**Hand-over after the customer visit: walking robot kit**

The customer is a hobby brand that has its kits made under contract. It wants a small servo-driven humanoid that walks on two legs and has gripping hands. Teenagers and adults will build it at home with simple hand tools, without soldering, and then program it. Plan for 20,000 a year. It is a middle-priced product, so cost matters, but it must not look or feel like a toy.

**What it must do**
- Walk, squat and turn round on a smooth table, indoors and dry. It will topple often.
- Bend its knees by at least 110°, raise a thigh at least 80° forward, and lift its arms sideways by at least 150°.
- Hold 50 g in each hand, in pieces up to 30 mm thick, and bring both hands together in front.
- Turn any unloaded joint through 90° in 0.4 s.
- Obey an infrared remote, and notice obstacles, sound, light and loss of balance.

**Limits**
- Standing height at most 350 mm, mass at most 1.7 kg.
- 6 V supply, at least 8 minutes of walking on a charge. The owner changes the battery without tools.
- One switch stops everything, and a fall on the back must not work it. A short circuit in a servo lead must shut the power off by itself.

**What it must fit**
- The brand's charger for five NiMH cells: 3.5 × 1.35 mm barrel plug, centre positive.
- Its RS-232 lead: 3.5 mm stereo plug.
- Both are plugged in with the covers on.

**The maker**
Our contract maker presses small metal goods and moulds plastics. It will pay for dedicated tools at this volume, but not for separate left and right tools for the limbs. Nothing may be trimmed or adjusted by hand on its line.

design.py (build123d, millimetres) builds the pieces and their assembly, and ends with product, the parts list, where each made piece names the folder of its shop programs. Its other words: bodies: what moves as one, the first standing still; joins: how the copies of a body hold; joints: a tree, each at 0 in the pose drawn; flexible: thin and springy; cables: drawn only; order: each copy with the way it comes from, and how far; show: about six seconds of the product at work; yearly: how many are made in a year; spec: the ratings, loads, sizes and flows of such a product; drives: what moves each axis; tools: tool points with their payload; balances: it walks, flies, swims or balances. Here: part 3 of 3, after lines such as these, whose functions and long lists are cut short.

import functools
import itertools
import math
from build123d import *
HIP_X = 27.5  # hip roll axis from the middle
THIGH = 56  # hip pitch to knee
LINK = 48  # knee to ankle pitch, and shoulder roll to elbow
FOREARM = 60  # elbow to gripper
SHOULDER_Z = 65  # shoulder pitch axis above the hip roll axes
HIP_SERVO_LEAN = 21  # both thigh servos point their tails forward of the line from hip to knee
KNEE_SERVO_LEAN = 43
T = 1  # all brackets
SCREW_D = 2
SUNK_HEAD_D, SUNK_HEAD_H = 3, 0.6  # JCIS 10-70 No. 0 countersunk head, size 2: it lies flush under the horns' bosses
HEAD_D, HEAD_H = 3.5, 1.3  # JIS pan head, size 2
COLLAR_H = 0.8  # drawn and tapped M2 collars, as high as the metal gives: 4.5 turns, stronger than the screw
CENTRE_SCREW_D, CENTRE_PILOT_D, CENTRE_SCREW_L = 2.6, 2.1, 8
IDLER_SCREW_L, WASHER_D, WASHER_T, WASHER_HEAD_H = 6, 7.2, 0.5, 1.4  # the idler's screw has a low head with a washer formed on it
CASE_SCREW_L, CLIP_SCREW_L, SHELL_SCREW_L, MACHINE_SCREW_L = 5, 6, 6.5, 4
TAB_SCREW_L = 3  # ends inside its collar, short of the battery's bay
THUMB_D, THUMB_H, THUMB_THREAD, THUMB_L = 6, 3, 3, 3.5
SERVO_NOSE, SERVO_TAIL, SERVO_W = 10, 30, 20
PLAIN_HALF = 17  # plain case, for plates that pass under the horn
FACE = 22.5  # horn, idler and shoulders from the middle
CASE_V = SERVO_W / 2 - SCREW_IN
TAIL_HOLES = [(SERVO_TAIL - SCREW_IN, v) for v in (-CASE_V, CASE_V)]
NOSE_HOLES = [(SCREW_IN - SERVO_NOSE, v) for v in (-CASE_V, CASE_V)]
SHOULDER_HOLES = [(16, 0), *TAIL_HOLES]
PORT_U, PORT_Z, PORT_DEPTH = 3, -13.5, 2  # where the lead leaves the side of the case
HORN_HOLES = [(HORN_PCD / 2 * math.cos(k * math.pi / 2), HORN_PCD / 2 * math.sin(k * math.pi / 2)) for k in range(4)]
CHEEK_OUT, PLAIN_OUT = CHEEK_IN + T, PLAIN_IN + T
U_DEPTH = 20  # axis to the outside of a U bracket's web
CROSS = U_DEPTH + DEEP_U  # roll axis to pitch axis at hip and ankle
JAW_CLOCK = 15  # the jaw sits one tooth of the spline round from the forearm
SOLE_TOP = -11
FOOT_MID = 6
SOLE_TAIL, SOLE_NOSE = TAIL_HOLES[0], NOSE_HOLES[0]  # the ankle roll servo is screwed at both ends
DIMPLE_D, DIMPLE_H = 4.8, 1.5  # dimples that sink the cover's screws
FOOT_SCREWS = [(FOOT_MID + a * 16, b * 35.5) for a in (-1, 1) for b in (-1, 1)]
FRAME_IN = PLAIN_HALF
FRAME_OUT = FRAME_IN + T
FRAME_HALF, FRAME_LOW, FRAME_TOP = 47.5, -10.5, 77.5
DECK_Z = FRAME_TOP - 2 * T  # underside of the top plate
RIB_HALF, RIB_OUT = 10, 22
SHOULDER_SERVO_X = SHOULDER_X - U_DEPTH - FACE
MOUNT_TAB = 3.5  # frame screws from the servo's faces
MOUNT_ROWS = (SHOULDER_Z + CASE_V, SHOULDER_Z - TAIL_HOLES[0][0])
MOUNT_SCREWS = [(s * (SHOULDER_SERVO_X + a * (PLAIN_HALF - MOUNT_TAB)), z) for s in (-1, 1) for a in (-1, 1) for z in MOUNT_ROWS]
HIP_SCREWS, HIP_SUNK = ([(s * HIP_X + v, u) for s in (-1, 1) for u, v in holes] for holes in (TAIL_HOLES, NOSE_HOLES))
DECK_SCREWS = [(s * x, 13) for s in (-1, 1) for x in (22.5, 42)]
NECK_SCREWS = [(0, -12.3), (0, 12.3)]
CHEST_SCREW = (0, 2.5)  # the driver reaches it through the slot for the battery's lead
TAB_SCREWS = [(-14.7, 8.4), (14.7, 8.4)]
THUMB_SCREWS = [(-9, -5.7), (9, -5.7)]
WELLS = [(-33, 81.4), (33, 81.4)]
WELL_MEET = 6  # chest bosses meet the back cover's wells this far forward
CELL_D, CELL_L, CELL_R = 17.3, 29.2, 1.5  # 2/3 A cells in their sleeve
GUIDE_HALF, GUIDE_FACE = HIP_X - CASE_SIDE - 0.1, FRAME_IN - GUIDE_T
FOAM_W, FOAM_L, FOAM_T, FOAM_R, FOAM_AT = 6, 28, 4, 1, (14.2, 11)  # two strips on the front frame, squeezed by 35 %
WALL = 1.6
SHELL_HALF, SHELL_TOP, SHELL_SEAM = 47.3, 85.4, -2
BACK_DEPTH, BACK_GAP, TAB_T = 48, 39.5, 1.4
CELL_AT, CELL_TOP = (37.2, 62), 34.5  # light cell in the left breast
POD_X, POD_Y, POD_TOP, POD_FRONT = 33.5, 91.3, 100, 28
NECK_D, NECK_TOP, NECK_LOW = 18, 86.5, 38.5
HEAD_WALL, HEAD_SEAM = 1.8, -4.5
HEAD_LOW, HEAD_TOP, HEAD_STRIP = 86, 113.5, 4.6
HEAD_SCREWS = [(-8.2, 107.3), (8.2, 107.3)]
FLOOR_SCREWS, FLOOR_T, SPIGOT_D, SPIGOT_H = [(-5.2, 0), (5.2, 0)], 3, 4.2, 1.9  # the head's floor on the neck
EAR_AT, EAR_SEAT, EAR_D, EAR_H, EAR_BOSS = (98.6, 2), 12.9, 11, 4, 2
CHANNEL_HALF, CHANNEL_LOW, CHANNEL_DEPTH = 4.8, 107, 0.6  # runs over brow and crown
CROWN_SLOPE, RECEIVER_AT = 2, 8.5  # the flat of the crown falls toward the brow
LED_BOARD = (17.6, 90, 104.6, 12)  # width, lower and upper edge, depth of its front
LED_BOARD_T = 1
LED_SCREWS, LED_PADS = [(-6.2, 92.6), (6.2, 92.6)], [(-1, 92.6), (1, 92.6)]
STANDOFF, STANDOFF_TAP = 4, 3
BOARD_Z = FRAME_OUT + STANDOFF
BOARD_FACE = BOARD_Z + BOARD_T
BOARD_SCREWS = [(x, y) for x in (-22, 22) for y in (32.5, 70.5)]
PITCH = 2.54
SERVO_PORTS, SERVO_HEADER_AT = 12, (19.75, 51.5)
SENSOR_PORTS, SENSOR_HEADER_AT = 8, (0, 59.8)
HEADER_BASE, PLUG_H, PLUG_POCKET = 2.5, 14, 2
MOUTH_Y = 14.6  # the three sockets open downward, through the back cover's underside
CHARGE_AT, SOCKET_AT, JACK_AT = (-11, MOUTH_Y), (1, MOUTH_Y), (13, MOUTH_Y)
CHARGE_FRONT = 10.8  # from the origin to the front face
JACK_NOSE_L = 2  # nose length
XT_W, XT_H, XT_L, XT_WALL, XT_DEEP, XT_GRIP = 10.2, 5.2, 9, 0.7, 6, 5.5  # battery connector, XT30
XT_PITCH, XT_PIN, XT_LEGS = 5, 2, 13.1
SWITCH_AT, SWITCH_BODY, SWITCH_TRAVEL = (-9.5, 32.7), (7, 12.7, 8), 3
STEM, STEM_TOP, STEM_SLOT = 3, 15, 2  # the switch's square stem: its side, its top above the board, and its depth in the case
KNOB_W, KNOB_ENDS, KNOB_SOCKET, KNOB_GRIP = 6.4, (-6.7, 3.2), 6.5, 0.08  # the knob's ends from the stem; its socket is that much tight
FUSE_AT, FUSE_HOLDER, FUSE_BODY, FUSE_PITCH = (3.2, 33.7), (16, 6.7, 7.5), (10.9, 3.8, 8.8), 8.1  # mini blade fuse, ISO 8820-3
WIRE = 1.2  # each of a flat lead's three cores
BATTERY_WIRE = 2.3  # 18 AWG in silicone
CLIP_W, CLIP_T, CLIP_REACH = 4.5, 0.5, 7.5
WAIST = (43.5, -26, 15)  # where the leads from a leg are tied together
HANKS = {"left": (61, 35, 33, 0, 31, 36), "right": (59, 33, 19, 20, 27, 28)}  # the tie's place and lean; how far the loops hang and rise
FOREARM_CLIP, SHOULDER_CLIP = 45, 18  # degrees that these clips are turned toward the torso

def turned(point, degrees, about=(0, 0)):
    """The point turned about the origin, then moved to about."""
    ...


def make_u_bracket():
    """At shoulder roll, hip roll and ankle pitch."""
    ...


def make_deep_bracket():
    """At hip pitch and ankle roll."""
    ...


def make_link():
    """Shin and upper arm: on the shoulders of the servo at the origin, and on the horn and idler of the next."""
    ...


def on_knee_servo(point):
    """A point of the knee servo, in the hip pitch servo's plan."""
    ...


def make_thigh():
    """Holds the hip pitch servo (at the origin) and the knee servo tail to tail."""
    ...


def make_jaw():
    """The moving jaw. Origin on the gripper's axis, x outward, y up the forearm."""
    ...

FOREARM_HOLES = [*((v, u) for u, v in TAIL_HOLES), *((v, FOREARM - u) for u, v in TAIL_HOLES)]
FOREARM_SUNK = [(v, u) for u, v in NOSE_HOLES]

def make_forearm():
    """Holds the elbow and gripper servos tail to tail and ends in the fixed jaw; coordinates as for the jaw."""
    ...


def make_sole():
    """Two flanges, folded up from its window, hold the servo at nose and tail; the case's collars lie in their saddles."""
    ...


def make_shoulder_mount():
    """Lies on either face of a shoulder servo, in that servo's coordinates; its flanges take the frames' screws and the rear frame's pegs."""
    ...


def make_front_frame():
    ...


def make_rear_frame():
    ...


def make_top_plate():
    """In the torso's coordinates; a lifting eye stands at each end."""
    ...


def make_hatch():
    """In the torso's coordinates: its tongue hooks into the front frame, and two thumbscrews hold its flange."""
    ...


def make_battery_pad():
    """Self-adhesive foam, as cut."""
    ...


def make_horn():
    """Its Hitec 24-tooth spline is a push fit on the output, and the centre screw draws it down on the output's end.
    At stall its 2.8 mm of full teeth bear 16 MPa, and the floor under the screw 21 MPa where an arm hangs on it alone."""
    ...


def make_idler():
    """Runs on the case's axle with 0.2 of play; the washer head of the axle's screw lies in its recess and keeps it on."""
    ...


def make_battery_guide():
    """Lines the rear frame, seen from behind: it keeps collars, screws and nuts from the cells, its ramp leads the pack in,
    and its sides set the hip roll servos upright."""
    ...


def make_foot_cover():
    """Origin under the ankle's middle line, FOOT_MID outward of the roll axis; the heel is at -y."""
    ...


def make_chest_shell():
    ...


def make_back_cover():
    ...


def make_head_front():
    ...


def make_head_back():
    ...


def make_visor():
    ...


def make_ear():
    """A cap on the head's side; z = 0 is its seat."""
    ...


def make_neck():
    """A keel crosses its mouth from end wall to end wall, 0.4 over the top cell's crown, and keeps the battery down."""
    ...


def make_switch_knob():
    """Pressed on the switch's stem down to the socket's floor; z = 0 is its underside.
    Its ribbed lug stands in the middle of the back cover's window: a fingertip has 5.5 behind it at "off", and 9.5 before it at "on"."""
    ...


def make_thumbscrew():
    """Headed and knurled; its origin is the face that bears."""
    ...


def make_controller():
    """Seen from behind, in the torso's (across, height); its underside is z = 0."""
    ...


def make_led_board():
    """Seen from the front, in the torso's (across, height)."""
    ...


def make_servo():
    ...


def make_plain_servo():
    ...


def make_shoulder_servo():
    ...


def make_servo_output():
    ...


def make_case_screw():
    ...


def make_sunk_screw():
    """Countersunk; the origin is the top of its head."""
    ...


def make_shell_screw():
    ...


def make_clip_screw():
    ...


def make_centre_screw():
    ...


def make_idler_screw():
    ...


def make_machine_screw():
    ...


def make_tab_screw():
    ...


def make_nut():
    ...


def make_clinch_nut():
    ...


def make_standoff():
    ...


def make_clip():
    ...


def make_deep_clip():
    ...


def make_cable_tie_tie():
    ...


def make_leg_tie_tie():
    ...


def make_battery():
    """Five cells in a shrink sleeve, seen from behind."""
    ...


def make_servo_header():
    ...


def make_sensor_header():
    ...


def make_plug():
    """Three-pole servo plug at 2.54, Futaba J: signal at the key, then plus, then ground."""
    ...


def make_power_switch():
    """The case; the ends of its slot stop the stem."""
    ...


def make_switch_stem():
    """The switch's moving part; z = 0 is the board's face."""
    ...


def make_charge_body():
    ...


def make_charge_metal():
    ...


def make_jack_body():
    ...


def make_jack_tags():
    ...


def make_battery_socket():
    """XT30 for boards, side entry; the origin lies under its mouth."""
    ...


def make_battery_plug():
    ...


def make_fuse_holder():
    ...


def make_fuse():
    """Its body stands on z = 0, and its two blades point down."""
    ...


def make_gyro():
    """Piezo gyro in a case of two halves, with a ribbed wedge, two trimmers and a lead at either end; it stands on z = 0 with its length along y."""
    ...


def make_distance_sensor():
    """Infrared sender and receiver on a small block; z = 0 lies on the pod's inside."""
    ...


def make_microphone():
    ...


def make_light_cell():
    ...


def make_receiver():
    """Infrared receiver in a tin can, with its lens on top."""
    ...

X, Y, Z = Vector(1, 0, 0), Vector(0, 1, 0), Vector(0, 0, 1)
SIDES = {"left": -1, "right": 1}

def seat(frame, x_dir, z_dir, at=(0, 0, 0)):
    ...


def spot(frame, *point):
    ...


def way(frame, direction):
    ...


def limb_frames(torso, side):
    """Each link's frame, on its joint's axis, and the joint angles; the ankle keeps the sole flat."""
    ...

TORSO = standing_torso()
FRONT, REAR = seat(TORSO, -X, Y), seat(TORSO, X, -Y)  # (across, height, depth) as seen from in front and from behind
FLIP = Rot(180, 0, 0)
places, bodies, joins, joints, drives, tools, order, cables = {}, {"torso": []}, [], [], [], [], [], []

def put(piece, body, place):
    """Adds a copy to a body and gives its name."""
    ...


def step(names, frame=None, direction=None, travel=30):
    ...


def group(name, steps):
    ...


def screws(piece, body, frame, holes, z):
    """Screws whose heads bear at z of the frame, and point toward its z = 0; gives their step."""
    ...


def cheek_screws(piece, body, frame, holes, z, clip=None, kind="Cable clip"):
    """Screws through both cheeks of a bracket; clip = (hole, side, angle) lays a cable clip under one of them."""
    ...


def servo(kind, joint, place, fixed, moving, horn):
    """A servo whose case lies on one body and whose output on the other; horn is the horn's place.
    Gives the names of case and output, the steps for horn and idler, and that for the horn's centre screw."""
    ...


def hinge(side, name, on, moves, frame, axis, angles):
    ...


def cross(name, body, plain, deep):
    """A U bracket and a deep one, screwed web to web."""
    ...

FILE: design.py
def build_leg(side, f, angles):
    """Gives the hip roll servo, and the steps that fix the leg to it."""
    s = SIDES[side]
    hip, thigh, shin, ankle, foot = (f"{side} {link}" for link in ("hip", "thigh", "shin", "ankle", "foot"))
    hinge(side, "hip roll", "torso", hip, f["hip"], -s * Y, angles)
    hinge(side, "hip pitch", hip, thigh, f["thigh"], X, angles)
    hinge(side, "knee", thigh, shin, f["shin"], -X, angles)
    hinge(side, "ankle pitch", shin, ankle, f["ankle"], X, angles)
    hinge(side, "ankle roll", ankle, foot, f["foot"], -s * Y, angles)
    inward, cheek = -s * X, CHEEK_OUT
    hip_roll, hip_pitch = seat(f["hip"], -Z, Y), seat(f["hip"], Z, inward, (0, 0, -CROSS))
    ankle_pitch, ankle_roll = seat(f["ankle"], -Z, inward), seat(f["ankle"], Z, Y, (0, 0, -CROSS))
    thigh_plan = seat(f["thigh"] * Rot(HIP_SERVO_LEAN, 0, 0), -Z, X)
    shin_plan = seat(f["shin"], Z, -X, (0, 0, -LINK))

    foot_case, sole = seat(f["foot"], s * X, Y), f["foot"] * Rot(0, 0, 90 - 90 * s)
    unit, wheels, roll_centres = servo("Plain servo", f"{side} ankle roll", foot_case, foot, ankle, ankle_roll)
    foot_steps = [step(put("Sole", foot, sole)), step(unit, sole, Z), *cheek_screws("Sunk screw", foot, seat(sole, X, -Y), [SOLE_NOSE], PLAIN_OUT),
                  *cheek_screws("Case screw", foot, seat(sole, X, -Y), [SOLE_TAIL], PLAIN_OUT),
                  screws("Case screw", foot, foot_case, [(SOLE_TAIL[0], -s * CASE_V)], -PLAIN_HALF), *wheels,
                  step(cross(f"{side} ankle cross", ankle, ankle_pitch, ankle_roll), ankle_roll, X),
                  *roll_centres, *cheek_screws("Case screw", ankle, ankle_roll, HORN_HOLES, cheek),
                  {"put": [put("Foot cover", foot, f["foot"] * Pos(s * FOOT_MID, 0, 0))], "path": [list(way(f["foot"], Z * 18)), list(way(f["foot"], inward * FOOT_MID)), list(way(f["ankle"], Z * 55))]},
                  screws("Case screw", foot, sole, FOOT_SCREWS, SOLE_TOP - T + DIMPLE_H)]

    unit, wheels, ankle_centres = servo("Servo", f"{side} ankle pitch", seat(f["shin"], Z, inward, (0, 0, -LINK)), shin, ankle, ankle_pitch)
    shin_servo = group(f"{side} ankle pitch servo", [step(unit), *wheels])
    shin_group = group(shin, [step(put("Link", shin, shin_plan)), step(shin_servo, shin_plan, -Y),
                              *cheek_screws("Case screw", shin, shin_plan, SHOULDER_HOLES, cheek, (TAIL_HOLES[0], -s, 90))])

    unit, wheels, hip_centres = servo("Servo", f"{side} hip pitch", seat(f["thigh"] * Rot(HIP_SERVO_LEAN, 0, 0), -Z, inward), thigh, hip, hip_pitch)
    upper = group(f"{side} hip pitch servo", [step(unit), *wheels])
    knee_case = seat(f["thigh"] * Pos(0, 0, -THIGH) * Rot(-KNEE_SERVO_LEAN, 0, 0), Z, inward)
    unit, wheels, knee_centres = servo("Servo", f"{side} knee", knee_case, thigh, shin, seat(f["shin"], -Z, inward))
    lower = group(f"{side} knee servo", [step(unit), *wheels])
    thigh_group = group(thigh, [step(put("Thigh", thigh, thigh_plan)), step(upper, thigh_plan, -Y), step(lower, thigh_plan, -Y, 50),
                                *cheek_screws("Case screw", thigh, thigh_plan, [*SHOULDER_HOLES, *map(on_knee_servo, SHOULDER_HOLES)], cheek, (TAIL_HOLES[0], s, 90), "Deep clip")])

    leg = group(f"{side} leg", [
        step(group(foot, foot_steps)),
        step(shin_group, f["ankle"], Z), *ankle_centres, *cheek_screws("Case screw", ankle, seat(f["ankle"], Y, X), HORN_HOLES, cheek, (HORN_HOLES[2], s, 0)),
        step(thigh_group, f["shin"], Z), *knee_centres, *cheek_screws("Case screw", shin, seat(f["shin"], Y, X), HORN_HOLES, cheek, (HORN_HOLES[2], s, 0)),
        step(cross(f"{side} hip cross", hip, hip_roll, hip_pitch), hip_pitch, X),
        *hip_centres, *cheek_screws("Case screw", hip, seat(f["hip"], Y, X, (0, 0, -CROSS)), HORN_HOLES, cheek, (HORN_HOLES[2], s, 0), "Deep clip")])
    unit, wheels, centres = servo("Plain servo", f"{side} hip roll", seat(TORSO, Z, Y, (s * HIP_X, 0, 0)), "torso", hip, hip_roll)
    return unit, [*wheels, step(leg, hip_roll, X), *centres, *cheek_screws("Case screw", hip, hip_roll, HORN_HOLES, cheek)]


def build_arm(side, f, angles):
    """Gives the group of the shoulder pitch servo, and the steps that fix the arm to it."""
    s = SIDES[side]
    shoulder, upper, forearm, jaw = (f"{side} {link}" for link in ("shoulder", "upper arm", "forearm", "jaw"))
    hinge(side, "shoulder pitch", "torso", shoulder, f["shoulder"], X, angles)
    hinge(side, "shoulder roll", shoulder, upper, f["upper arm"], -s * Y, angles)
    hinge(side, "elbow", upper, forearm, f["forearm"], s * Y, angles)
    hinge(side, "gripper", forearm, jaw, f["jaw"], -s * Y, angles)
    cheek, outward = CHEEK_OUT, s * X
    plan = lambda frame, z=0: seat(frame, outward, -s * Y, (0, 0, z))  # x outward, y up; its z points rearward on the right
    wrist, upper_plan = plan(f["forearm"], -FOREARM), seat(f["upper arm"], -Z, -s * Y)
    tools.append({"on": (hand := put("Forearm", forearm, wrist)), "at": list(spot(wrist, -5, -30, 0)), "payload_kg": 0.05})

    elbow_unit, elbow_wheels, elbow_centres = servo("Plain servo", f"{side} elbow", seat(f["forearm"], -Z, Y), forearm, upper, seat(f["upper arm"], Z, Y, (0, 0, -LINK)))
    grip_unit, grip_wheels, grip_centres = servo("Plain servo", f"{side} gripper", seat(f["forearm"], Z, Y, (0, 0, -FOREARM)), forearm, jaw,
                                                 seat(f["jaw"], -Z, Y) * Rot(0, 0, -s * JAW_CLOCK))
    forearm_group = group(forearm, [
        step(hand), step(grip_unit, wrist, X), step(elbow_unit, wrist, X),
        *cheek_screws("Case screw", forearm, wrist, FOREARM_HOLES, PLAIN_OUT, (FOREARM_HOLES[-1], s, FOREARM_CLIP)),
        *cheek_screws("Sunk screw", forearm, wrist, FOREARM_SUNK, PLAIN_OUT), *elbow_wheels, *grip_wheels,
        step(put("Jaw", jaw, plan(f["jaw"])), plan(f["jaw"]), -Y, 70), *cheek_screws("Case screw", jaw, plan(f["jaw"]) * Rot(0, 0, JAW_CLOCK), HORN_HOLES, cheek), *grip_centres])

    bracket = seat(f["shoulder"], -outward, Y)
    unit, wheels, roll_centres = servo("Servo", f"{side} shoulder roll", seat(f["upper arm"], -Z, Y), upper, shoulder, bracket)
    roll_servo = group(f"{side} shoulder roll servo", [step(unit), *wheels])
    arm = group(f"{side} arm", [
        step(put("Link", upper, upper_plan)), step(roll_servo, upper_plan, -Y),
        *cheek_screws("Case screw", upper, upper_plan, SHOULDER_HOLES, cheek, (TAIL_HOLES[0], s, 90)),
        step(forearm_group, upper_plan, X), *elbow_centres, *cheek_screws("Case screw", upper, plan(f["upper arm"], -LINK), HORN_HOLES, cheek, (HORN_HOLES[0], s, 180))])

    case = seat(TORSO, -Z, outward, (s * SHOULDER_SERVO_X, 0, SHOULDER_Z))
    horn = seat(f["shoulder"], Z, outward, (-s * (U_DEPTH + FACE), 0, 0)) * Rot(0, 0, 45)
    unit, wheels, centres = servo("Shoulder servo", f"{side} shoulder pitch", case, "torso", shoulder, horn)
    mounted = group(f"{side} shoulder pitch servo", [
        step(unit), *[step(put("Shoulder mount", "torso", place), place, Z, 12) for place in (case, case * FLIP)],
        *cheek_screws("Case screw", "torso", case, TAIL_HOLES, PLAIN_HALF + T), *cheek_screws("Sunk screw", "torso", case, NOSE_HOLES, PLAIN_HALF + T), *wheels, *centres])
    return mounted, [step(put("U bracket", shoulder, bracket), horn, Z), screws("Case screw", shoulder, horn, HORN_HOLES, FACE + T), step(arm, horn, Z),
                     *roll_centres, *cheek_screws("Case screw", shoulder, plan(f["shoulder"]), HORN_HOLES, cheek, (HORN_HOLES[0], s, 180 + SHOULDER_CLIP))]

CROWN = seat(FRONT * Pos(0, HEAD_TOP - CHANNEL_DEPTH, HEAD_SEAM) * Rot(CROWN_SLOPE, 0, 0), X, Y, (0, 0, RECEIVER_AT - HEAD_SEAM))


def build_head():
    """The top plate with neck and head."""
    front, visor = put("Head front", "torso", FRONT), put("Visor", "torso", FRONT)
    board = put("LED board", "torso", FRONT * Pos(0, 0, LED_BOARD[3] - LED_BOARD_T))
    receiver = put("Infrared receiver", "torso", CROWN)
    joins.extend([[visor, front, "glue"], [receiver, front, "glue"]])  # the receiver sits on an adhesive pad
    steps = [step(front), step(visor, FRONT, Z), step(board, FRONT, -Z), screws("Case screw", "torso", seat(FRONT, -X, -Z, (0, 0, LED_BOARD[3])), LED_SCREWS, LED_BOARD_T)]
    for s in (-1, 1):
        ear = seat(FRONT, Z, s * X, (s * EAR_SEAT, *EAR_AT))
        steps += [step(put("Ear", "torso", ear), ear, Z), screws("Shell screw", "torso", ear, [(0, 0)], EAR_H - 0.5)]
    steps += [step(put("Head back", "torso", FRONT), FRONT, -Z), screws("Shell screw", "torso", FRONT, HEAD_SCREWS, HEAD_SEAM - 2), step(receiver, CROWN, Z)]
    head = group("head", steps)
    return group("top plate", [
        step(put("Top plate", "torso", TORSO)), step(put("Neck", "torso", TORSO), TORSO, -Z), screws("Case screw", "torso", TORSO, NECK_SCREWS, DECK_Z + T),
        step(head, TORSO, Z), screws("Shell screw", "torso", TORSO * Pos(0, 0, NECK_TOP), FLOOR_SCREWS, -SPIGOT_H - WALL)])


def build_chest():
    """The chest shell with its sensors."""
    shell = put("Chest shell", "torso", FRONT)
    pod_slope = math.radians(2.5)
    pod_top = lambda x, depth: seat(FRONT, X, (0, math.cos(pod_slope), math.sin(pod_slope)), (x, POD_TOP - (depth - SHELL_SEAM) * math.tan(pod_slope), depth))
    distance, cell = put("Distance sensor", "torso", FRONT * Pos(POD_X, POD_Y, POD_FRONT - 3.5)), put("Light cell", "torso", FRONT * Pos(*CELL_AT, CELL_TOP))
    microphone, gyro = put("Microphone", "torso", pod_top(-POD_X, 20)), put("Gyro", "torso", pod_top(POD_X, 7) * Rot(0, 0, 180))
    joins.extend([part, shell, "glue"] for part in (distance, cell, microphone, gyro))  # gyro and microphone sit on double-sided tape
    return group("chest", [step(shell), step(distance, FRONT, -Z, 40), step(cell, FRONT, Z), step([microphone, gyro], FRONT, Y)])


def port(s, number):
    """The place of a servo plug on the left or right header, counted from below; key and signal pole point inboard on both."""
    return REAR * Pos(s * SERVO_HEADER_AT[0], SERVO_HEADER_AT[1] + (number - (SERVO_PORTS - 1) / 2) * PITCH, BOARD_FACE + HEADER_BASE) * Rot(0, 0, 90 - 90 * s)


def sensor_port(number):
    return REAR * Pos(SENSOR_HEADER_AT[0] + (number - (SENSOR_PORTS - 1) / 2) * PITCH, SENSOR_HEADER_AT[1], BOARD_FACE + HEADER_BASE) * Rot(0, 0, 90)


LEG_PORTS, ARM_PORTS, SENSOR_PLUGS = range(5), range(7, 11), range(7)


def build_controller():
    """Gives the board's group, the steps that plug in its leads, and that for the battery's plug."""
    on_board = lambda at, turn=0: REAR * Pos(*at, BOARD_FACE) * Rot(0, 0, turn)
    board = put("Controller", "torso", REAR * Pos(0, 0, BOARD_Z))
    headers = [put("Servo header", "torso", on_board((s * SERVO_HEADER_AT[0], SERVO_HEADER_AT[1]), 90 - 90 * s)) for s in (-1, 1)]
    sensors, socket = put("Sensor header", "torso", on_board(SENSOR_HEADER_AT, 90)), put("Battery socket", "torso", on_board(SOCKET_AT))
    at_on = on_board(SWITCH_AT) * Pos(0, -SWITCH_TRAVEL / 2)  # it slides up to "off", and the switch's own detent keeps it at either end
    switch = [put("Power switch", "torso", on_board(SWITCH_AT)), put("Switch stem", "switch knob", at_on)]
    knob = put("Switch knob", "switch knob", at_on * Pos(0, 0, STEM_TOP - KNOB_SOCKET))
    joins.append([knob, switch[1], "press"])
    joints.append({"name": "power switch", "type": "slide", "on": "torso", "moves": "switch knob", "at": list(spot(at_on, 0, 0, SWITCH_BODY[2])),
                   "axis": list(way(REAR, Y)), "range": [0, SWITCH_TRAVEL], "holds_by": switch})
    holder, fuse = put("Fuse holder", "torso", on_board(FUSE_AT)), put("Fuse", "torso", on_board(FUSE_AT) * Pos(0, 0, FUSE_HOLDER[2]))
    charge = [put(part, "torso", on_board(CHARGE_AT) * Pos(0, CHARGE_FRONT)) for part in ("Charge socket", "Charge socket contacts")]  # centre plus
    serial = [put(part, "torso", on_board(JACK_AT) * Pos(0, JACK_NOSE_L)) for part in ("Serial socket", "Serial socket tags")]
    soldered, units = [*headers, sensors, socket, holder], (switch, charge, serial)
    joins.extend([part, board, "solder"] for part in (*soldered, *(unit[0] for unit in units)))
    plugs = [(put("Plug", "torso", port(s, k)), strip) for s, strip in zip((-1, 1), headers) for k in (*LEG_PORTS, *ARM_PORTS)]
    plugs += [(put("Plug", "torso", sensor_port(k)), sensors) for k in SENSOR_PLUGS]
    battery_plug = put("Battery plug", "torso", on_board(SOCKET_AT))
    joins.extend([plug, strip, "press"] for plug, strip in (*plugs, (battery_plug, socket), (fuse, holder)))  # spring contacts hold them, and they pull off by hand
    controller = group("controller", [step(board), step(soldered, REAR, Z), *[step(unit, REAR, Z) for unit in units], step(fuse, REAR, Z, 10), step(knob, REAR, Z, 10)])
    return controller, [step([plug for plug, _ in plugs[k::2]], REAR, Z, 12) for k in (0, 1)], step(battery_plug, REAR, -Y, 10)


def hank_frame(side):
    """Where the spare length of an arm's leads is tied: z runs up the hank, x outward on the right."""
    s, (out, depth, height, lean, *_) = SIDES[side], HANKS[side]
    return TORSO * Pos(s * out, -depth, height) * Rot(0, -s * lean, 0)


def build_robot():
    legs = [build_leg(side, *LIMBS[side]) for side in SIDES]
    arms = [build_arm(side, *LIMBS[side]) for side in SIDES]
    top, chest, (controller, plugs, battery_plug) = build_head(), build_chest(), build_controller()
    rear, nuts = put("Rear frame", "torso", REAR), [put("Clinch nut", "torso", REAR * Pos(*at, FRAME_IN) * FLIP) for at in THUMB_SCREWS]
    front, guide = put("Front frame", "torso", FRONT), put("Battery guide", "torso", REAR)
    pads = [put("Battery pad", "torso", FRONT * Pos(s * FOAM_AT[0], FOAM_AT[1], FRAME_IN - FOAM_T)) for s in (-1, 1)]
    joins.extend([*([nut, rear, "press"] for nut in nuts), [guide, rear, "glue"], *([pad, front, "glue"] for pad in pads)])  # guide and pads are taped on
    hatch_way, onto_pegs, under_deck = ([list(way(TORSO, move)) for move in moves] for moves in ((Y * -4, Z * -30), (-Z, Y * 50), (Y, Z * -2, Y * 45)))
    on_side = lambda holes, s: [hole for hole in holes if hole[0] * s > 0]
    deck_screws = lambda s: screws("Machine screw", "torso", TORSO, [(x, s * y) for x, y in DECK_SCREWS], FRAME_TOP)
    order.extend([step(rear), step(nuts, FRONT, Z), step(guide, FRONT, Z)])
    for s, (unit, _) in zip(SIDES.values(), legs):  # each unit is located on the rear frame, and screwed to it before the next comes
        order.extend([step(unit, FRONT, Z), *[screws(kind, "torso", REAR, on_side(holes, s), FRAME_OUT) for kind, holes in (("Sunk screw", HIP_SUNK), ("Case screw", HIP_SCREWS))]])
    order.extend([{"put": [top], "path": onto_pegs}, deck_screws(-1)])
    for s, (mounted, _) in zip(SIDES.values(), arms):
        order.extend([{"put": [mounted], "path": under_deck}, screws("Machine screw", "torso", REAR, on_side(MOUNT_SCREWS, s), FRAME_OUT)])
    order.extend([
        step(group("front frame", [step(front), step(pads, FRONT, -Z)]), FRONT, Z),
        *[screws(kind, "torso", FRONT, holes, FRAME_OUT) for kind, holes in (("Sunk screw", HIP_SUNK), ("Case screw", HIP_SCREWS), ("Machine screw", MOUNT_SCREWS))], deck_screws(1),
        step(chest, FRONT, Z, 50), screws("Case screw", "torso", FRONT * Pos(0, 0, RIB_OUT), [CHEST_SCREW], -T),
        step(put("Battery", "torso", REAR * Pos(0, 0, GUIDE_FACE - CELL_L / 2)), TORSO, -Z, 52),  # later it is changed through the hatch, with the legs spread
        {"put": [put("Hatch", "torso", TORSO)], "path": hatch_way}, screws("Thumbscrew", "torso", REAR, THUMB_SCREWS, FRAME_OUT + T),
        *[each for _, steps in legs + arms for each in steps],
        screws("Standoff", "torso", REAR, BOARD_SCREWS, FRAME_OUT), step(controller, REAR, Z), screws("Machine screw", "torso", REAR, BOARD_SCREWS, BOARD_FACE), *plugs,
        step(put("Back cover", "torso", REAR), REAR, Z, 60), screws("Shell screw", "torso", REAR * Pos(0, 0, -WELL_MEET), WELLS, 2),
        screws("Tab screw", "torso", REAR, TAB_SCREWS, FRAME_OUT + TAB_T), battery_plug,
        {"put": [put("Cable tie", "torso", hank_frame(side) * Rot(90, 0, 0)) for side in SIDES], "in_place": "tied"},
        {"put": [put("Leg tie", "torso", TORSO * Pos(s * WAIST[0], *WAIST[1:]) * Rot(0, 0, 45 * s) * Rot(90, 0, 0)) for s in SIDES.values()], "in_place": "tied"}])


LIMBS = {side: limb_frames(TORSO, side) for side in SIDES}
build_robot()


# ================================================================ leads
BLACK = ("black rubber",) * 3
LANE = WIRE + 0.1  # from one lead to the next in a bundle
OVER_CHEEK = CHEEK_OUT + HEAD_H + WIRE / 2 + 0.1  # the first lead of a bundle clears the screw heads
UNDER_COVER = BACK_DEPTH - WALL - 2.2  # where the leads run on from their plugs


def stops_on(body, frame, s=1):
    """Gives a function for the stops of a lead on that body, with x mirrored by s.
    A stop may have a heading, the way that the lead's three cores lie side by side, and their distance."""
    def stop(x, y, z, heading=None, flat=None, spread=WIRE):
        turn = lambda v: v and way(frame, (s * v[0], v[1], v[2])).normalized()
        return {"body": body, "at": spot(frame, s * x, y, z), "heading": turn(heading), "flat": turn(flat), "spread": spread}
    return stop


def lead(stops, colours=BLACK, d=WIRE):
    """Lays the cores of one flat lead through its stops; it twists evenly between those that say how it lies."""
    points, headings = [stop["at"] for stop in stops], []
    for k, stop in enumerate(stops):
        if not (heading := stop["heading"]):  # the tangent of the circle through it and its neighbours
            a, b = points[k] - points[k - 1], points[k + 1] - points[k]
            heading = (a * (b.length / a.length) + b * (a.length / b.length)).normalized()
        headings.append(heading)
    flats, run, twists = [stops[0]["flat"]], [0], {0: 0}
    for k in range(1, len(stops)):
        middle, flat = headings[k - 1] + headings[k], flats[-1]
        flats.append((flat - middle * (2 * flat.dot(headings[k]) / middle.dot(middle))).normalized())
        run.append(run[-1] + (points[k] - points[k - 1]).length)
        if wanted := stops[k]["flat"]:
            last, twist = twists[max(twists)], math.atan2(flats[k].cross(wanted).dot(headings[k]), flats[k].dot(wanted))
            twists[k] = last + (twist - last + math.pi / 2) % math.pi - math.pi / 2
    for k, heading in enumerate(headings):
        before, after = max(n for n in twists if n <= k), min(n for n in twists if n >= k)
        twist = twists[before] + (twists[after] - twists[before]) * (run[k] - run[before]) / (run[after] - run[before] or 1)
        flats[k] = flats[k] * math.cos(twist) + heading.cross(flats[k]) * math.sin(twist)
    for core, colour in enumerate(colours):
        offset = core - (len(colours) - 1) / 2
        cables.append({"d": d, "finish": colour, "through": [
            [stop["body"], list(stop["at"] + flat * (offset * stop["spread"])), list(heading)] for stop, heading, flat in zip(stops, headings, flats)]})


UP, OUT, AHEAD, DOWN, IN, BACK = (0, 0, 1), (1, 0, 0), (0, 1, 0), (0, 0, -1), (-1, 0, 0), (0, -1, 0)
PLUG_DEPTH = BOARD_FACE + HEADER_BASE + PLUG_H - PLUG_POCKET
PORT_V = SERVO_W / 2 - PORT_DEPTH
TURN = 5 * WIRE  # the radius of a flat lead that is bent on edge


def port_height(number):
    return SERVO_HEADER_AT[1] + (number - (SERVO_PORTS - 1) / 2) * PITCH


def into_port(torso, number):
    """The last two stops of a servo's lead."""
    x, z = SERVO_HEADER_AT[0], port_height(number)
    return [torso(x + 7, -UNDER_COVER, z, IN, AHEAD), torso(x, -PLUG_DEPTH, z, AHEAD, OUT, 2)]


def leg_leads(side, f):
    """Up the outer side of the leg through five clips, past the hip, and into the side of the back cover.
    The leads slide in the clips, and draw what the joints ask from the loop behind the hip."""
    s = SIDES[side]
    on = lambda link, move=Pos(): stops_on(f"{side} {link}", f[link] * move, s)
    torso, foot, ankle, shin, hip = stops_on("torso", TORSO, s), on("foot"), on("ankle"), on("shin"), on("hip")
    thigh, knee = on("thigh", Rot(HIP_SERVO_LEAN, 0, 0)), on("thigh", Pos(0, 0, -THIGH) * Rot(-KNEE_SERVO_LEAN, 0, 0))
    tail = TAIL_HOLES[0][0]

    def bundle(lane):
        out = OVER_CHEEK + lane * LANE
        return [ankle(out, 0, 0, UP, AHEAD), shin(out, 0, tail - LINK, UP, AHEAD), shin(out, 0, 0, UP, AHEAD), knee(out + 2.5, 0, 16), thigh(out, 0, -tail, UP, AHEAD),
                hip(out, 0, -CROSS, UP, AHEAD), hip(out + 1.5 + lane * 0.4, -5, -29), hip(out + 2 + lane * 0.4, -26, -24), *past_waist(lane)]

    def past_waist(lane):
        return [torso(WAIST[0] + (lane - 2) * LANE, *WAIST[1:], (-0.15, -0.25, 1), AHEAD), torso(35.5 + lane * 1.4, -33, port_height(lane) - 5.5), *into_port(torso, lane)]

    def round_cheek(link, z, rise):
        return [link(-PORT_Z, PORT_V, z, AHEAD, UP), link(-PORT_Z + 7.5, 15.5, z + rise / 3), link(OVER_CHEEK + 3, 12, z + rise)]

    lead([foot(PORT_U, PORT_Z, PORT_V, UP, OUT), foot(PORT_U - TURN, PORT_Z, PORT_V + TURN, IN, UP), foot(-12.5, -16, 10), foot(-15, -22.5, 2), foot(-7, -27.5, -2), foot(5, -28.5, 2.5),
          ankle(18, -27.5, -20), ankle(OVER_CHEEK + 0.5, -9, -12), *bundle(0)])
    lead([*round_cheek(shin, PORT_U - LINK, 9), *bundle(1)[1:]])
    lead([*round_cheek(knee, PORT_U, 7), *bundle(2)[4:]])
    # The hip bracket sweeps the front of the hip pitch servo, so this lead leaves by the rear port
    lead([thigh(-PORT_Z, -PORT_V, -PORT_U, BACK, UP), thigh(20, -15, -7.5), thigh(25.5, -11, -15), thigh(30, -3.5, -13), *bundle(3)[5:]])
    lead([torso(HIP_X + PORT_V, PORT_Z, PORT_U, OUT, UP), torso(HIP_X + PORT_V + TURN, PORT_Z, PORT_U + TURN, UP, OUT), torso(44, -18.5, 25), *past_waist(4)[1:]])


def arm_leads(side, f):
    """Up the back of the arm through four clips, over the shoulder, twice round the hank, and into the back cover."""
    s = SIDES[side]
    on = lambda link: stops_on(f"{side} {link}", f[link], s)
    torso, hank, forearm, upper, shoulder = stops_on("torso", TORSO, s), stops_on("torso", hank_frame(side), s), on("forearm"), on("upper arm"), on("shoulder")
    hang, rise = HANKS[side][-2:]
    tail = TAIL_HOLES[0][0]
    slant = turned((0, 1), SHOULDER_CLIP)

    def down_from_shoulder(lane):
        return shoulder(-17, -31 - lane * 3, -2, DOWN)

    def clips(lane):
        x, y = 2 * lane - 1, -OVER_CHEEK - lane * LANE
        return [upper(x, y, -LINK, UP, OUT), upper(x, y, -tail, UP, OUT), shoulder(x + 0.4, y, x * 0.3 - 2.3, (slant[0], 0, slant[1]), (slant[1], 0, -slant[0])),
                shoulder(-9 + lane, -28 - lane * 4, 8 + lane * 3), down_from_shoulder(lane)]

    def through_hank(lane):
        x, wide, low, high = 1 + lane * LANE, 7.5 + lane * 1.5, -hang + (2 - lane) * 2, rise - (2 - lane) * 3.5
        def loop(y, low, wide):
            return [hank(x, y, 0, DOWN, AHEAD), hank(wide, y, low + wide, DOWN), hank(0, y - 0.7, low, IN), hank(-wide, y - 1.5, low + wide, UP), hank(-x, y - 1.5, 0, UP, AHEAD)]
        number = ARM_PORTS[lane + 1]
        return [*loop(3, low, wide + 0.5), hank(-wide, -1, high - wide), hank(0, -4 - lane, high, OUT), hank(wide, -4, high - wide), *loop(-2, low + 3, wide - 2.5),
                torso(54 + lane, -38, port_height(number) - 8), torso(44, -35, port_height(number) - 2), *into_port(torso, number)]

    clip = turned((CLIP_REACH, 0), FOREARM_CLIP, (CASE_V, -tail))
    inward = turned((0, 1), FOREARM_CLIP)
    lead([forearm(PORT_V, PORT_Z, PORT_U - FOREARM, OUT, UP), forearm(PORT_V + TURN, PORT_Z, PORT_U + TURN - FOREARM, UP, OUT), forearm(16, -18, -33),
          forearm(clip[0], -20.3, clip[1], (inward[0], 0, inward[1])), forearm(0, -26, -11), *clips(0), *through_hank(0)])
    lead([forearm(PORT_V, PORT_Z, -PORT_U, OUT, UP), forearm(14, -17, -6.5), forearm(11.5, -21, -12), forearm(3.5, -27, -12), *clips(1), *through_hank(1)])
    lead([upper(PORT_V, PORT_Z, -PORT_U, OUT, UP), upper(PORT_V + TURN, PORT_Z, -TURN - PORT_U, DOWN, OUT), upper(14, -22, -16.5), upper(11, -30, -9), shoulder(0, -32, 4), shoulder(-9, -35, 9), down_from_shoulder(2), *through_hank(2)])
    lead([torso(SHOULDER_SERVO_X + PORT_Z, -PORT_V, SHOULDER_Z - PORT_U, BACK, UP), torso(21.5, -13.5, 62, OUT, UP), torso(31, -17.5, 57), torso(35, -28, 55), torso(33.5, -39, 55),
          *into_port(torso, ARM_PORTS[0])])


def torso_leads():
    """The sensors' leads, through the notch behind the neck, and the battery's."""
    torso = stops_on("torso", TORSO)

    def down_notch(number, spread=2):  # a lead of two cores takes the outer poles
        x = SENSOR_HEADER_AT[0] + (number - (SENSOR_PORTS - 1) / 2) * PITCH
        return [torso(x, -29.5, 80), torso(x, -39.5, 72.6, (0, -1, -0.65), (0, 0.65, -1)), torso(x, -UNDER_COVER + 0.2, SENSOR_HEADER_AT[1] + 7, DOWN, AHEAD), torso(x, -PLUG_DEPTH, SENSOR_HEADER_AT[1], AHEAD, UP, spread)]

    # One lead takes a pulse to the gyro, and the other brings it back corrected. In both plugs white is the signal, at the key, red 5 V and black ground.
    gyro = ("black rubber", "#b3261e rubber", "white rubber")
    lead([torso(-48.5, 1, 103.2, IN, AHEAD), torso(-53.2, 1, 98.5, DOWN, AHEAD), torso(-49, -7, 90), torso(-34, -22, 88, OUT, UP), torso(-17, -22, 88),
          torso(-10, -24.5, 84.5, None, (1, 1, 0)), *down_notch(1)], gyro)  # half a twist in the notch
    lead([torso(-20.4, 15, 103.5, OUT, UP), torso(-16.2, 10, 105.5, BACK, UP), torso(-17, 0, 107), torso(-18.5, -9, 101), torso(-17.5, -15, 93), torso(-11, -19.5, 87.5),
          torso(-5, -24, 83.5), *down_notch(2)], gyro)
    lead([torso(-POD_X, POD_FRONT - 10.5, POD_Y, BACK, OUT), torso(-38, 4, 93), torso(-37, -6, 91), torso(-24, -15, 88, OUT, AHEAD), torso(-8, -21, 85.5), *down_notch(3)])  # distance sensor
    lead([torso(0, RECEIVER_AT - 2.8, HEAD_TOP, BACK, OUT), torso(-1, -5, 114.4), torso(-3, -13.5, 111), torso(-5.3, -17.8, 98, None, AHEAD), torso(-2, -22, 87),
          *down_notch(4)], d=0.7)  # receiver
    lead([torso(0, LED_BOARD[3] - LED_BOARD_T, LED_PADS[0][1], BACK, OUT, 2), torso(0.5, -5, 91.5), torso(1, -13.5, 84), torso(3, -21, 81.5), *down_notch(5, 4)], BLACK[:2])  # LED board
    lead([torso(-CELL_AT[0], CELL_TOP - 2.2, CELL_AT[1], BACK, UP), torso(-35, 24, 67), torso(-26, 17, 80), torso(-22, 0, 81.5), torso(-21, -17, 80.5), torso(-15, -27, 74.5), torso(-9.5, -39.5, 72.5), *down_notch(0, 4)[2:]], BLACK[:2])  # light cell
    lead([torso(POD_X, 17, 100.2, BACK, OUT), torso(POD_X, 1, 101.8), torso(31.5, -7.5, 97), torso(27, -8, 89.5), torso(19, -12, 87.5), torso(10, -20, 85), *down_notch(6)], d=0.7)  # microphone
    for s, z, colour in ((1, -1.5, "#d8431c rubber"), (-1, -5, BLACK[0])):
        lead([torso(-s * 1.4, -GUIDE_FACE, z, BACK, OUT), torso(-s * 0.6, -22.5 - s * 1.5, z + 2 + s * 0.5),
              torso(SOCKET_AT[0] + s * XT_PITCH / 2, -BOARD_FACE - XT_H / 2, MOUTH_Y - XT_GRIP, UP, OUT)], (colour,), BATTERY_WIRE)


for side, (frames, _) in LIMBS.items():
    leg_leads(side, frames)
    arm_leads(side, frames)
torso_leads()


# ================================================================ the product
if __name__ == "__main__":
    def copies(piece, shape):
        return [place * shape for place in places[piece]]

    output = make_servo_output()
    assembly = Compound(children=[
        *copies("Rear frame", make_rear_frame()),  # Rear frame
        *copies("Front frame", make_front_frame()),  # Front frame
        *copies("Top plate", make_top_plate()),  # Top plate
        *copies("Shoulder mount", make_shoulder_mount()),  # Shoulder mount
        *copies("Hatch", make_hatch()),  # Hatch
        *copies("U bracket", make_u_bracket()),  # U bracket
        *copies("Deep bracket", make_deep_bracket()),  # Deep bracket
        *copies("Thigh", make_thigh()),  # Thigh
        *copies("Link", make_link()),  # Link
        *copies("Sole", make_sole()),  # Sole
        *copies("Forearm", make_forearm()),  # Forearm
        *copies("Jaw", make_jaw()),  # Jaw
        *copies("Chest shell", make_chest_shell()),  # Chest shell
        *copies("Back cover", make_back_cover()),  # Back cover
        *copies("Foot cover", make_foot_cover()),  # Foot cover
        *copies("Neck", make_neck()),  # Neck
        *copies("Battery guide", make_battery_guide()),  # Battery guide
        *copies("Battery pad", make_battery_pad()),  # Battery pad
        *copies("Head front", make_head_front()),  # Head front
        *copies("Head back", make_head_back()),  # Head back
        *copies("Visor", make_visor()),  # Visor
        *copies("Ear", make_ear()),  # Ear
        *copies("Horn", make_horn()),  # Horn
        *copies("Idler", make_idler()),  # Idler
        *copies("Thumbscrew", make_thumbscrew()),  # Thumbscrew
        *copies("Controller", make_controller()),  # Controller
        *copies("LED board", make_led_board()),  # LED board
        *copies("Servo", make_servo()),  # Servo
        *copies("Servo output", output),  # Servo output
        *copies("Plain servo", make_plain_servo()),  # Plain servo
        *copies("Plain servo output", output),  # Plain servo output
        *copies("Shoulder servo", make_shoulder_servo()),  # Shoulder servo
        *copies("Shoulder servo output", output),  # Shoulder servo output
        *copies("Case screw", make_case_screw()),  # Case screw
        *copies("Sunk screw", make_sunk_screw()),  # Sunk screw
        *copies("Shell screw", make_shell_screw()),  # Shell screw
        *copies("Clip screw", make_clip_screw()),  # Clip screw
        *copies("Centre screw", make_centre_screw()),  # Centre screw
        *copies("Idler screw", make_idler_screw()),  # Idler screw
        *copies("Machine screw", make_machine_screw()),  # Machine screw
        *copies("Tab screw", make_tab_screw()),  # Tab screw
        *copies("Nut", make_nut()),  # Nut
        *copies("Clinch nut", make_clinch_nut()),  # Clinch nut
        *copies("Standoff", make_standoff()),  # Standoff
        *copies("Cable clip", make_clip()),  # Cable clip
        *copies("Deep clip", make_deep_clip()),  # Deep clip
        *copies("Leg tie", make_leg_tie_tie()),  # Leg tie
        *copies("Battery", make_battery()),  # Battery
        *copies("Servo header", make_servo_header()),  # Servo header
        *copies("Sensor header", make_sensor_header()),  # Sensor header
        *copies("Plug", make_plug()),  # Plug
        *copies("Power switch", make_power_switch()),  # Power switch
        *copies("Switch stem", make_switch_stem()),  # Switch stem
        *copies("Switch knob", make_switch_knob()),  # Switch knob
        *copies("Charge socket", make_charge_body()),  # Charge socket
        *copies("Charge socket contacts", make_charge_metal()),  # Charge socket contacts
        *copies("Serial socket", make_jack_body()),  # Serial socket
        *copies("Serial socket tags", make_jack_tags()),  # Serial socket tags
        *copies("Fuse holder", make_fuse_holder()),  # Fuse holder
        *copies("Fuse", make_fuse()),  # Fuse
        *copies("Battery socket", make_battery_socket()),  # Battery socket
        *copies("Battery plug", make_battery_plug()),  # Battery plug
        *copies("Gyro", make_gyro()),  # Gyro
        *copies("Distance sensor", make_distance_sensor()),  # Distance sensor
        *copies("Microphone", make_microphone()),  # Microphone
        *copies("Light cell", make_light_cell()),  # Light cell
        *copies("Infrared receiver", make_receiver()),  # Infrared receiver
        *copies("Cable tie", make_cable_tie_tie()),  # Cable tie
    ])

GOLD, GOLD_PAINT = "#c9b95c anodised aluminium", "#bdb45e paint"
NICKEL = "chrome"
SERVO = "HSR-8498HB digital robot servo, 6 V, 0.73 N m, 1.2 A at stall"
SLIDE_SWITCH = "slide switch 12.7 x 7, changeover, break before make, with detent, square stem 3 x 7, 12 V 3 A"
BARREL_SOCKET, STEREO_JACK = "DC barrel socket 3.5 x 1.35, for boards, 12 V 1 A", "audio jack socket for boards 3.5 mm, stereo, 5 mm high"


def stamped(folder, threads=()):
    return {"folder": folder, "material": "aluminium 5052-H32", "finish": GOLD, **({"threads": list(threads)} if threads else {})}


def moulded(folder, material="ABS", finish="black plastic"):
    return {"folder": folder, "material": material, "finish": finish}


def bought(name, material, finish, grams, threads=()):
    return {"bought": name, "material": material, "finish": finish, "grams": grams, **({"threads": list(threads)} if threads else {})}


def thread(male, d, pitch, start, end):
    return {"male": male, "d": d, "pitch": pitch, "from": list(start), "to": list(end)}


def tapping(name, d, length, grams, start=0, standard="JIS B1122"):
    return bought(f"{name} tapping screw {d} x {length}, {standard}, nickel plated", "steel", NICKEL, grams, [thread(True, d, -0.3 * d, (0, 0, -start), (0, 0, -length))])


def tapped(spots, way):
    """Threads through the sheet and its collars, from the outer face."""
    return [thread(False, SCREW_D, 0.4, at, Vector(at) + Vector(way) * (T + COLLAR_H)) for at in spots]


def pose_move(**both_sides):
    move = {}
    for key, value in both_sides.items():
        name = key.replace("_", " ")
        for side, angle in zip(SIDES, value if isinstance(value, tuple) else (value, value)):
            move[f"{side} {name}"] = round(angle - LIMBS[side][1][name], 1)
    return move


AT_REST = {joint["name"]: 0 for joint in joints}
product = {
    "name": "RoboZak RZ-1 hobby humanoid with grippers",
    "yearly": 20000,
    "pieces": {
        "U bracket": stamped("u_bracket"),
        "Deep bracket": stamped("deep_bracket"),
        "Link": stamped("link"),
        "Thigh": stamped("thigh"),
        "Sole": stamped("sole"),
        "Forearm": stamped("forearm"),
        "Jaw": stamped("jaw"),
        "Shoulder mount": stamped("shoulder_mount", [each for s in (-1, 1) for each in tapped([(SHOULDER_Z - z, s * FRAME_IN, PLAIN_HALF - MOUNT_TAB) for z in MOUNT_ROWS], (0, -s, 0))]),
        "Front frame": stamped("front_frame"),
        "Rear frame": stamped("rear_frame", tapped([(*at, FRAME_OUT) for at in TAB_SCREWS + BOARD_SCREWS], -Z)),
        "Top plate": stamped("top_plate", tapped([(x, s * y, DECK_Z + T) for x, y in DECK_SCREWS for s in (-1, 1)], -Z)),
        "Hatch": stamped("hatch"),
        "Horn": moulded("horn", "PA6-GF30"),
        "Idler": moulded("idler", "acetal (POM)"),
        "Foot cover": moulded("foot_cover"),
        "Chest shell": moulded("chest_shell"),
        "Back cover": moulded("back_cover"),
        "Neck": moulded("neck"),
        "Battery guide": moulded("battery_guide"),
        "Battery pad": {"folder": "battery_pad", "material": "foam", "finish": "black rubber"},
        "Head front": moulded("head_front", finish=GOLD_PAINT),
        "Head back": moulded("head_back", finish=GOLD_PAINT),
        "Ear": moulded("ear", finish=GOLD_PAINT),
        "Visor": moulded("visor", "PC", "#23262b plastic"),
        "Switch knob": moulded("switch_knob", finish="#a3201a plastic"),
        "Thumbscrew": {"folder": "thumbscrew", "material": "cold-heading steel C10C", "finish": NICKEL, "threads": [thread(True, THUMB_THREAD, 0.5, (0, 0, -0.5), (0, 0, -THUMB_L))]},
        "Controller": {"folder": "controller", "material": "FR4", "finish": "green plastic"},
        "LED board": {"folder": "led_board", "material": "FR4", "finish": "green plastic"},
        **{kind + part: bought(f"{SERVO}, {case}", "PA6-GF30", "black plastic", grams)
           for kind, case in (("Servo", "case with shoulders"), ("Plain servo", "plain case"), ("Shoulder servo", "plain case without axle")) for part, grams in (("", 50), (" output", 2))},
        "Case screw": tapping("pan head", SCREW_D, CASE_SCREW_L, 0.17),
        "Sunk screw": tapping("countersunk", SCREW_D, CASE_SCREW_L, 0.12, T, f"JCIS 10-70 No. 0 small head {SUNK_HEAD_D} x {SUNK_HEAD_H}"),
        "Shell screw": tapping("pan head", SCREW_D, SHELL_SCREW_L, 0.2),
        "Clip screw": tapping("truss head", SCREW_D, CLIP_SCREW_L, 0.25),
        "Centre screw": tapping("binding head", CENTRE_SCREW_D, CENTRE_SCREW_L, 0.48),
        "Idler screw": tapping("washer head", CENTRE_SCREW_D, IDLER_SCREW_L, 0.5, standard=f"head {WASHER_D} x {WASHER_HEAD_H}"),
        **{name: bought(f"pan head screw M2 x {length}, JIS B1111, nickel plated, with locking patch", "steel", NICKEL, grams, [thread(True, SCREW_D, 0.4, (0, 0, 0), (0, 0, -length))])
           for name, length, grams in (("Machine screw", MACHINE_SCREW_L, 0.16), ("Tab screw", TAB_SCREW_L, 0.14))},
        "Nut": {"bought": "ISO4032 M2"},
        "Clinch nut": {"bought": "CLINCH M3"},
        "Standoff": bought("male-female hexagon standoff M2 x 4 + 3, 4 across flats, brass", "brass", "brass", 0.55,
                           [thread(True, SCREW_D, 0.4, (0, 0, 0), (0, 0, -3)), thread(False, SCREW_D, 0.4, (0, 0, STANDOFF), (0, 0, STANDOFF - STANDOFF_TAP))]),
        "Cable clip": bought("cable clip 8 x 3.8 for a 2 mm screw, clear", "PC", "clear", 0.1),
        "Deep clip": bought("cable clip 8 x 6.4 for a 2 mm screw, clear", "PC", "clear", 0.1),
        **{tie: {**bought("cable tie 2.5 x 100, nylon, 80 N", "pa66", "black plastic", 0.3), "flexible": True} for tie in ("Cable tie", "Leg tie")},
        "Battery": bought("NiMH battery pack, five 2/3 A cells, 6 V 1000 mAh, 15 A, with thermal cut-out", "cells in a PVC sleeve", "#5d6b1f plastic", 105),
        "Servo header": bought("shrouded pin header 3 x 12, 2.54 mm, keyed for Futaba J plugs, 3 A a pin", "PBT and brass", "black plastic", 3),
        "Sensor header": bought("shrouded pin header 3 x 8, 2.54 mm, keyed for Futaba J plugs, 3 A a pin", "PBT and brass", "black plastic", 2.1),
        "Plug": bought("servo plug, Futaba J, three poles at 2.54 mm, keyed, 3 A", "PA6", "black plastic", 0.4),
        "Power switch": bought(SLIDE_SWITCH, "PA6", "black plastic", 1.6),
        "Switch stem": bought(SLIDE_SWITCH, "PA6", "black plastic", 0.2),
        "Charge socket": bought(BARREL_SOCKET, "pbt", "white plastic", 0.41),
        "Charge socket contacts": bought(BARREL_SOCKET, "brass, nickel-plated", "nickel", 0.16),
        "Serial socket": bought(STEREO_JACK, "pa6, glass-filled", "black plastic", 0.32),
        "Serial socket tags": bought(STEREO_JACK, "phosphor bronze, tinned", "tinned", 0.028),
        "Fuse holder": bought("holder for a mini blade fuse, for boards, Keystone 3568, 20 A", "PA6", "black plastic", 1.5),
        "Fuse": bought("mini blade fuse 15 A 32 V, ISO 8820-3", "PA6", "#2a62c8 plastic", 0.5),
        "Battery socket": bought("battery socket XT30PW-M, side entry, keyed, 15 A, 30 A peak", "PA6", "white plastic", 1.4),
        "Battery plug": bought("battery plug XT30U-F, keyed, 15 A, 30 A peak", "PA6", "white plastic", 1),
        "Gyro": bought("piezo gyro module for models, 5 V 30 mA", "ABS", "#4a4f57 plastic", 8),
        "Distance sensor": bought("infrared distance sensor module, 5 V 30 mA", "ABS", "black plastic", 2),

        "Microphone": bought("sound sensor, 6 mm microphone in a boot with its lead, 5 V 1 mA", "ABS", "black plastic", 0.2),
        "Light cell": bought("light-dependent resistor 5 mm, 10 kilohm", "ceramic", "#d8b8a8 plastic", 0.2),
        "Infrared receiver": bought("infrared remote receiver 38 kHz, 5 V 2 mA", "tin plate", "stainless steel", 0.5),
    },
    "bodies": bodies,
    "joins": joins,
    "joints": joints,
    "drives": drives,
    "tools": tools,
    "balances": True,
    # Supply: the 6 V NiMH pack feeds the controller through its red and black lead, an XT30 plug, a 15 A blade fuse in a holder and a 60 A MOSFET.
    #   The power switch, which is also the stop, carries only the MOSFET's gate current: at "off" its contact opens the gate's only way to ground.
    # 6 V rail, 3 to 6 A when walking: to the middle pin of each servo port; each of the 18 servos (1.2 A at stall) has its own bridge
    #   and potentiometer, and its own three-wire lead (6 V, ground, pulse) to a keyed port: legs on the lower five of each side, arms on four upper ones.
    # Short circuits: one behind the MOSFET draws too little to open the fuse, so a trip turns the MOSFET off once the 6 V rail is under 3.55 V,
    #   and it stays off until the switch has been at "off". A short at the far end of the longest lead (0.14 ohm) leaves 3.3 V from a full pack.
    #   The trip takes 7 ms and puts 0.3 J into the MOSFET (15 ms and 0.8 J at worst). The fuse opens on a short ahead of the MOSFET (36 A).
    # 5 V rail, 0.2 A, from a 0.5 A low-drop regulator behind a step-up converter that holds 5.5 V down to 3 V on the 6 V rail:
    #   processor (which runs from 2.7 V), memory, RS-232 driver, buzzer and the sensor ports,
    #   with two leads to the gyro and one each to distance sensor, light cell, microphone, infrared receiver and the head's LED board.
    #   The processor's comparator watches the 6 V rail, and warns under 5.3 V. There are no brakes and no fan.
    # The kit's delta-peak charger for five NiMH cells (0.8 A, not drawn) reaches the pack from the barrel socket through a resettable fuse,
    #   with the switch on or off; the PC's RS-232 lead has the jack beside it.
    "cables": cables,
    "order": order,
    "show": [
        {"move": pose_move(hip_pitch=(60, 13), knee=(85, 16), ankle_pitch=(42, 20), hip_roll=(10, 6), ankle_roll=(-8, -5), shoulder_pitch=(-25, 45)), "seconds": 0.8},
        {"move": AT_REST, "seconds": 0.6},
        {"move": pose_move(hip_pitch=(12, 60), knee=(10, 85), ankle_pitch=(15, 42), hip_roll=(2, 14), ankle_roll=(-3, -12), shoulder_pitch=(45, -25)), "seconds": 0.8},
        {"move": AT_REST, "seconds": 0.6},
        {"move": pose_move(shoulder_pitch=85, shoulder_roll=25, elbow=0, gripper=80), "seconds": 0.8},
        {"move": pose_move(shoulder_roll=4, elbow=22, gripper=0), "seconds": 0.7},
        {"move": pose_move(shoulder_pitch=0, shoulder_roll=130, elbow=-45, gripper=60), "seconds": 1},
        {"move": AT_REST, "seconds": 1},
    ],
    "spec": {"grams": 1420, "volts": 6},
}
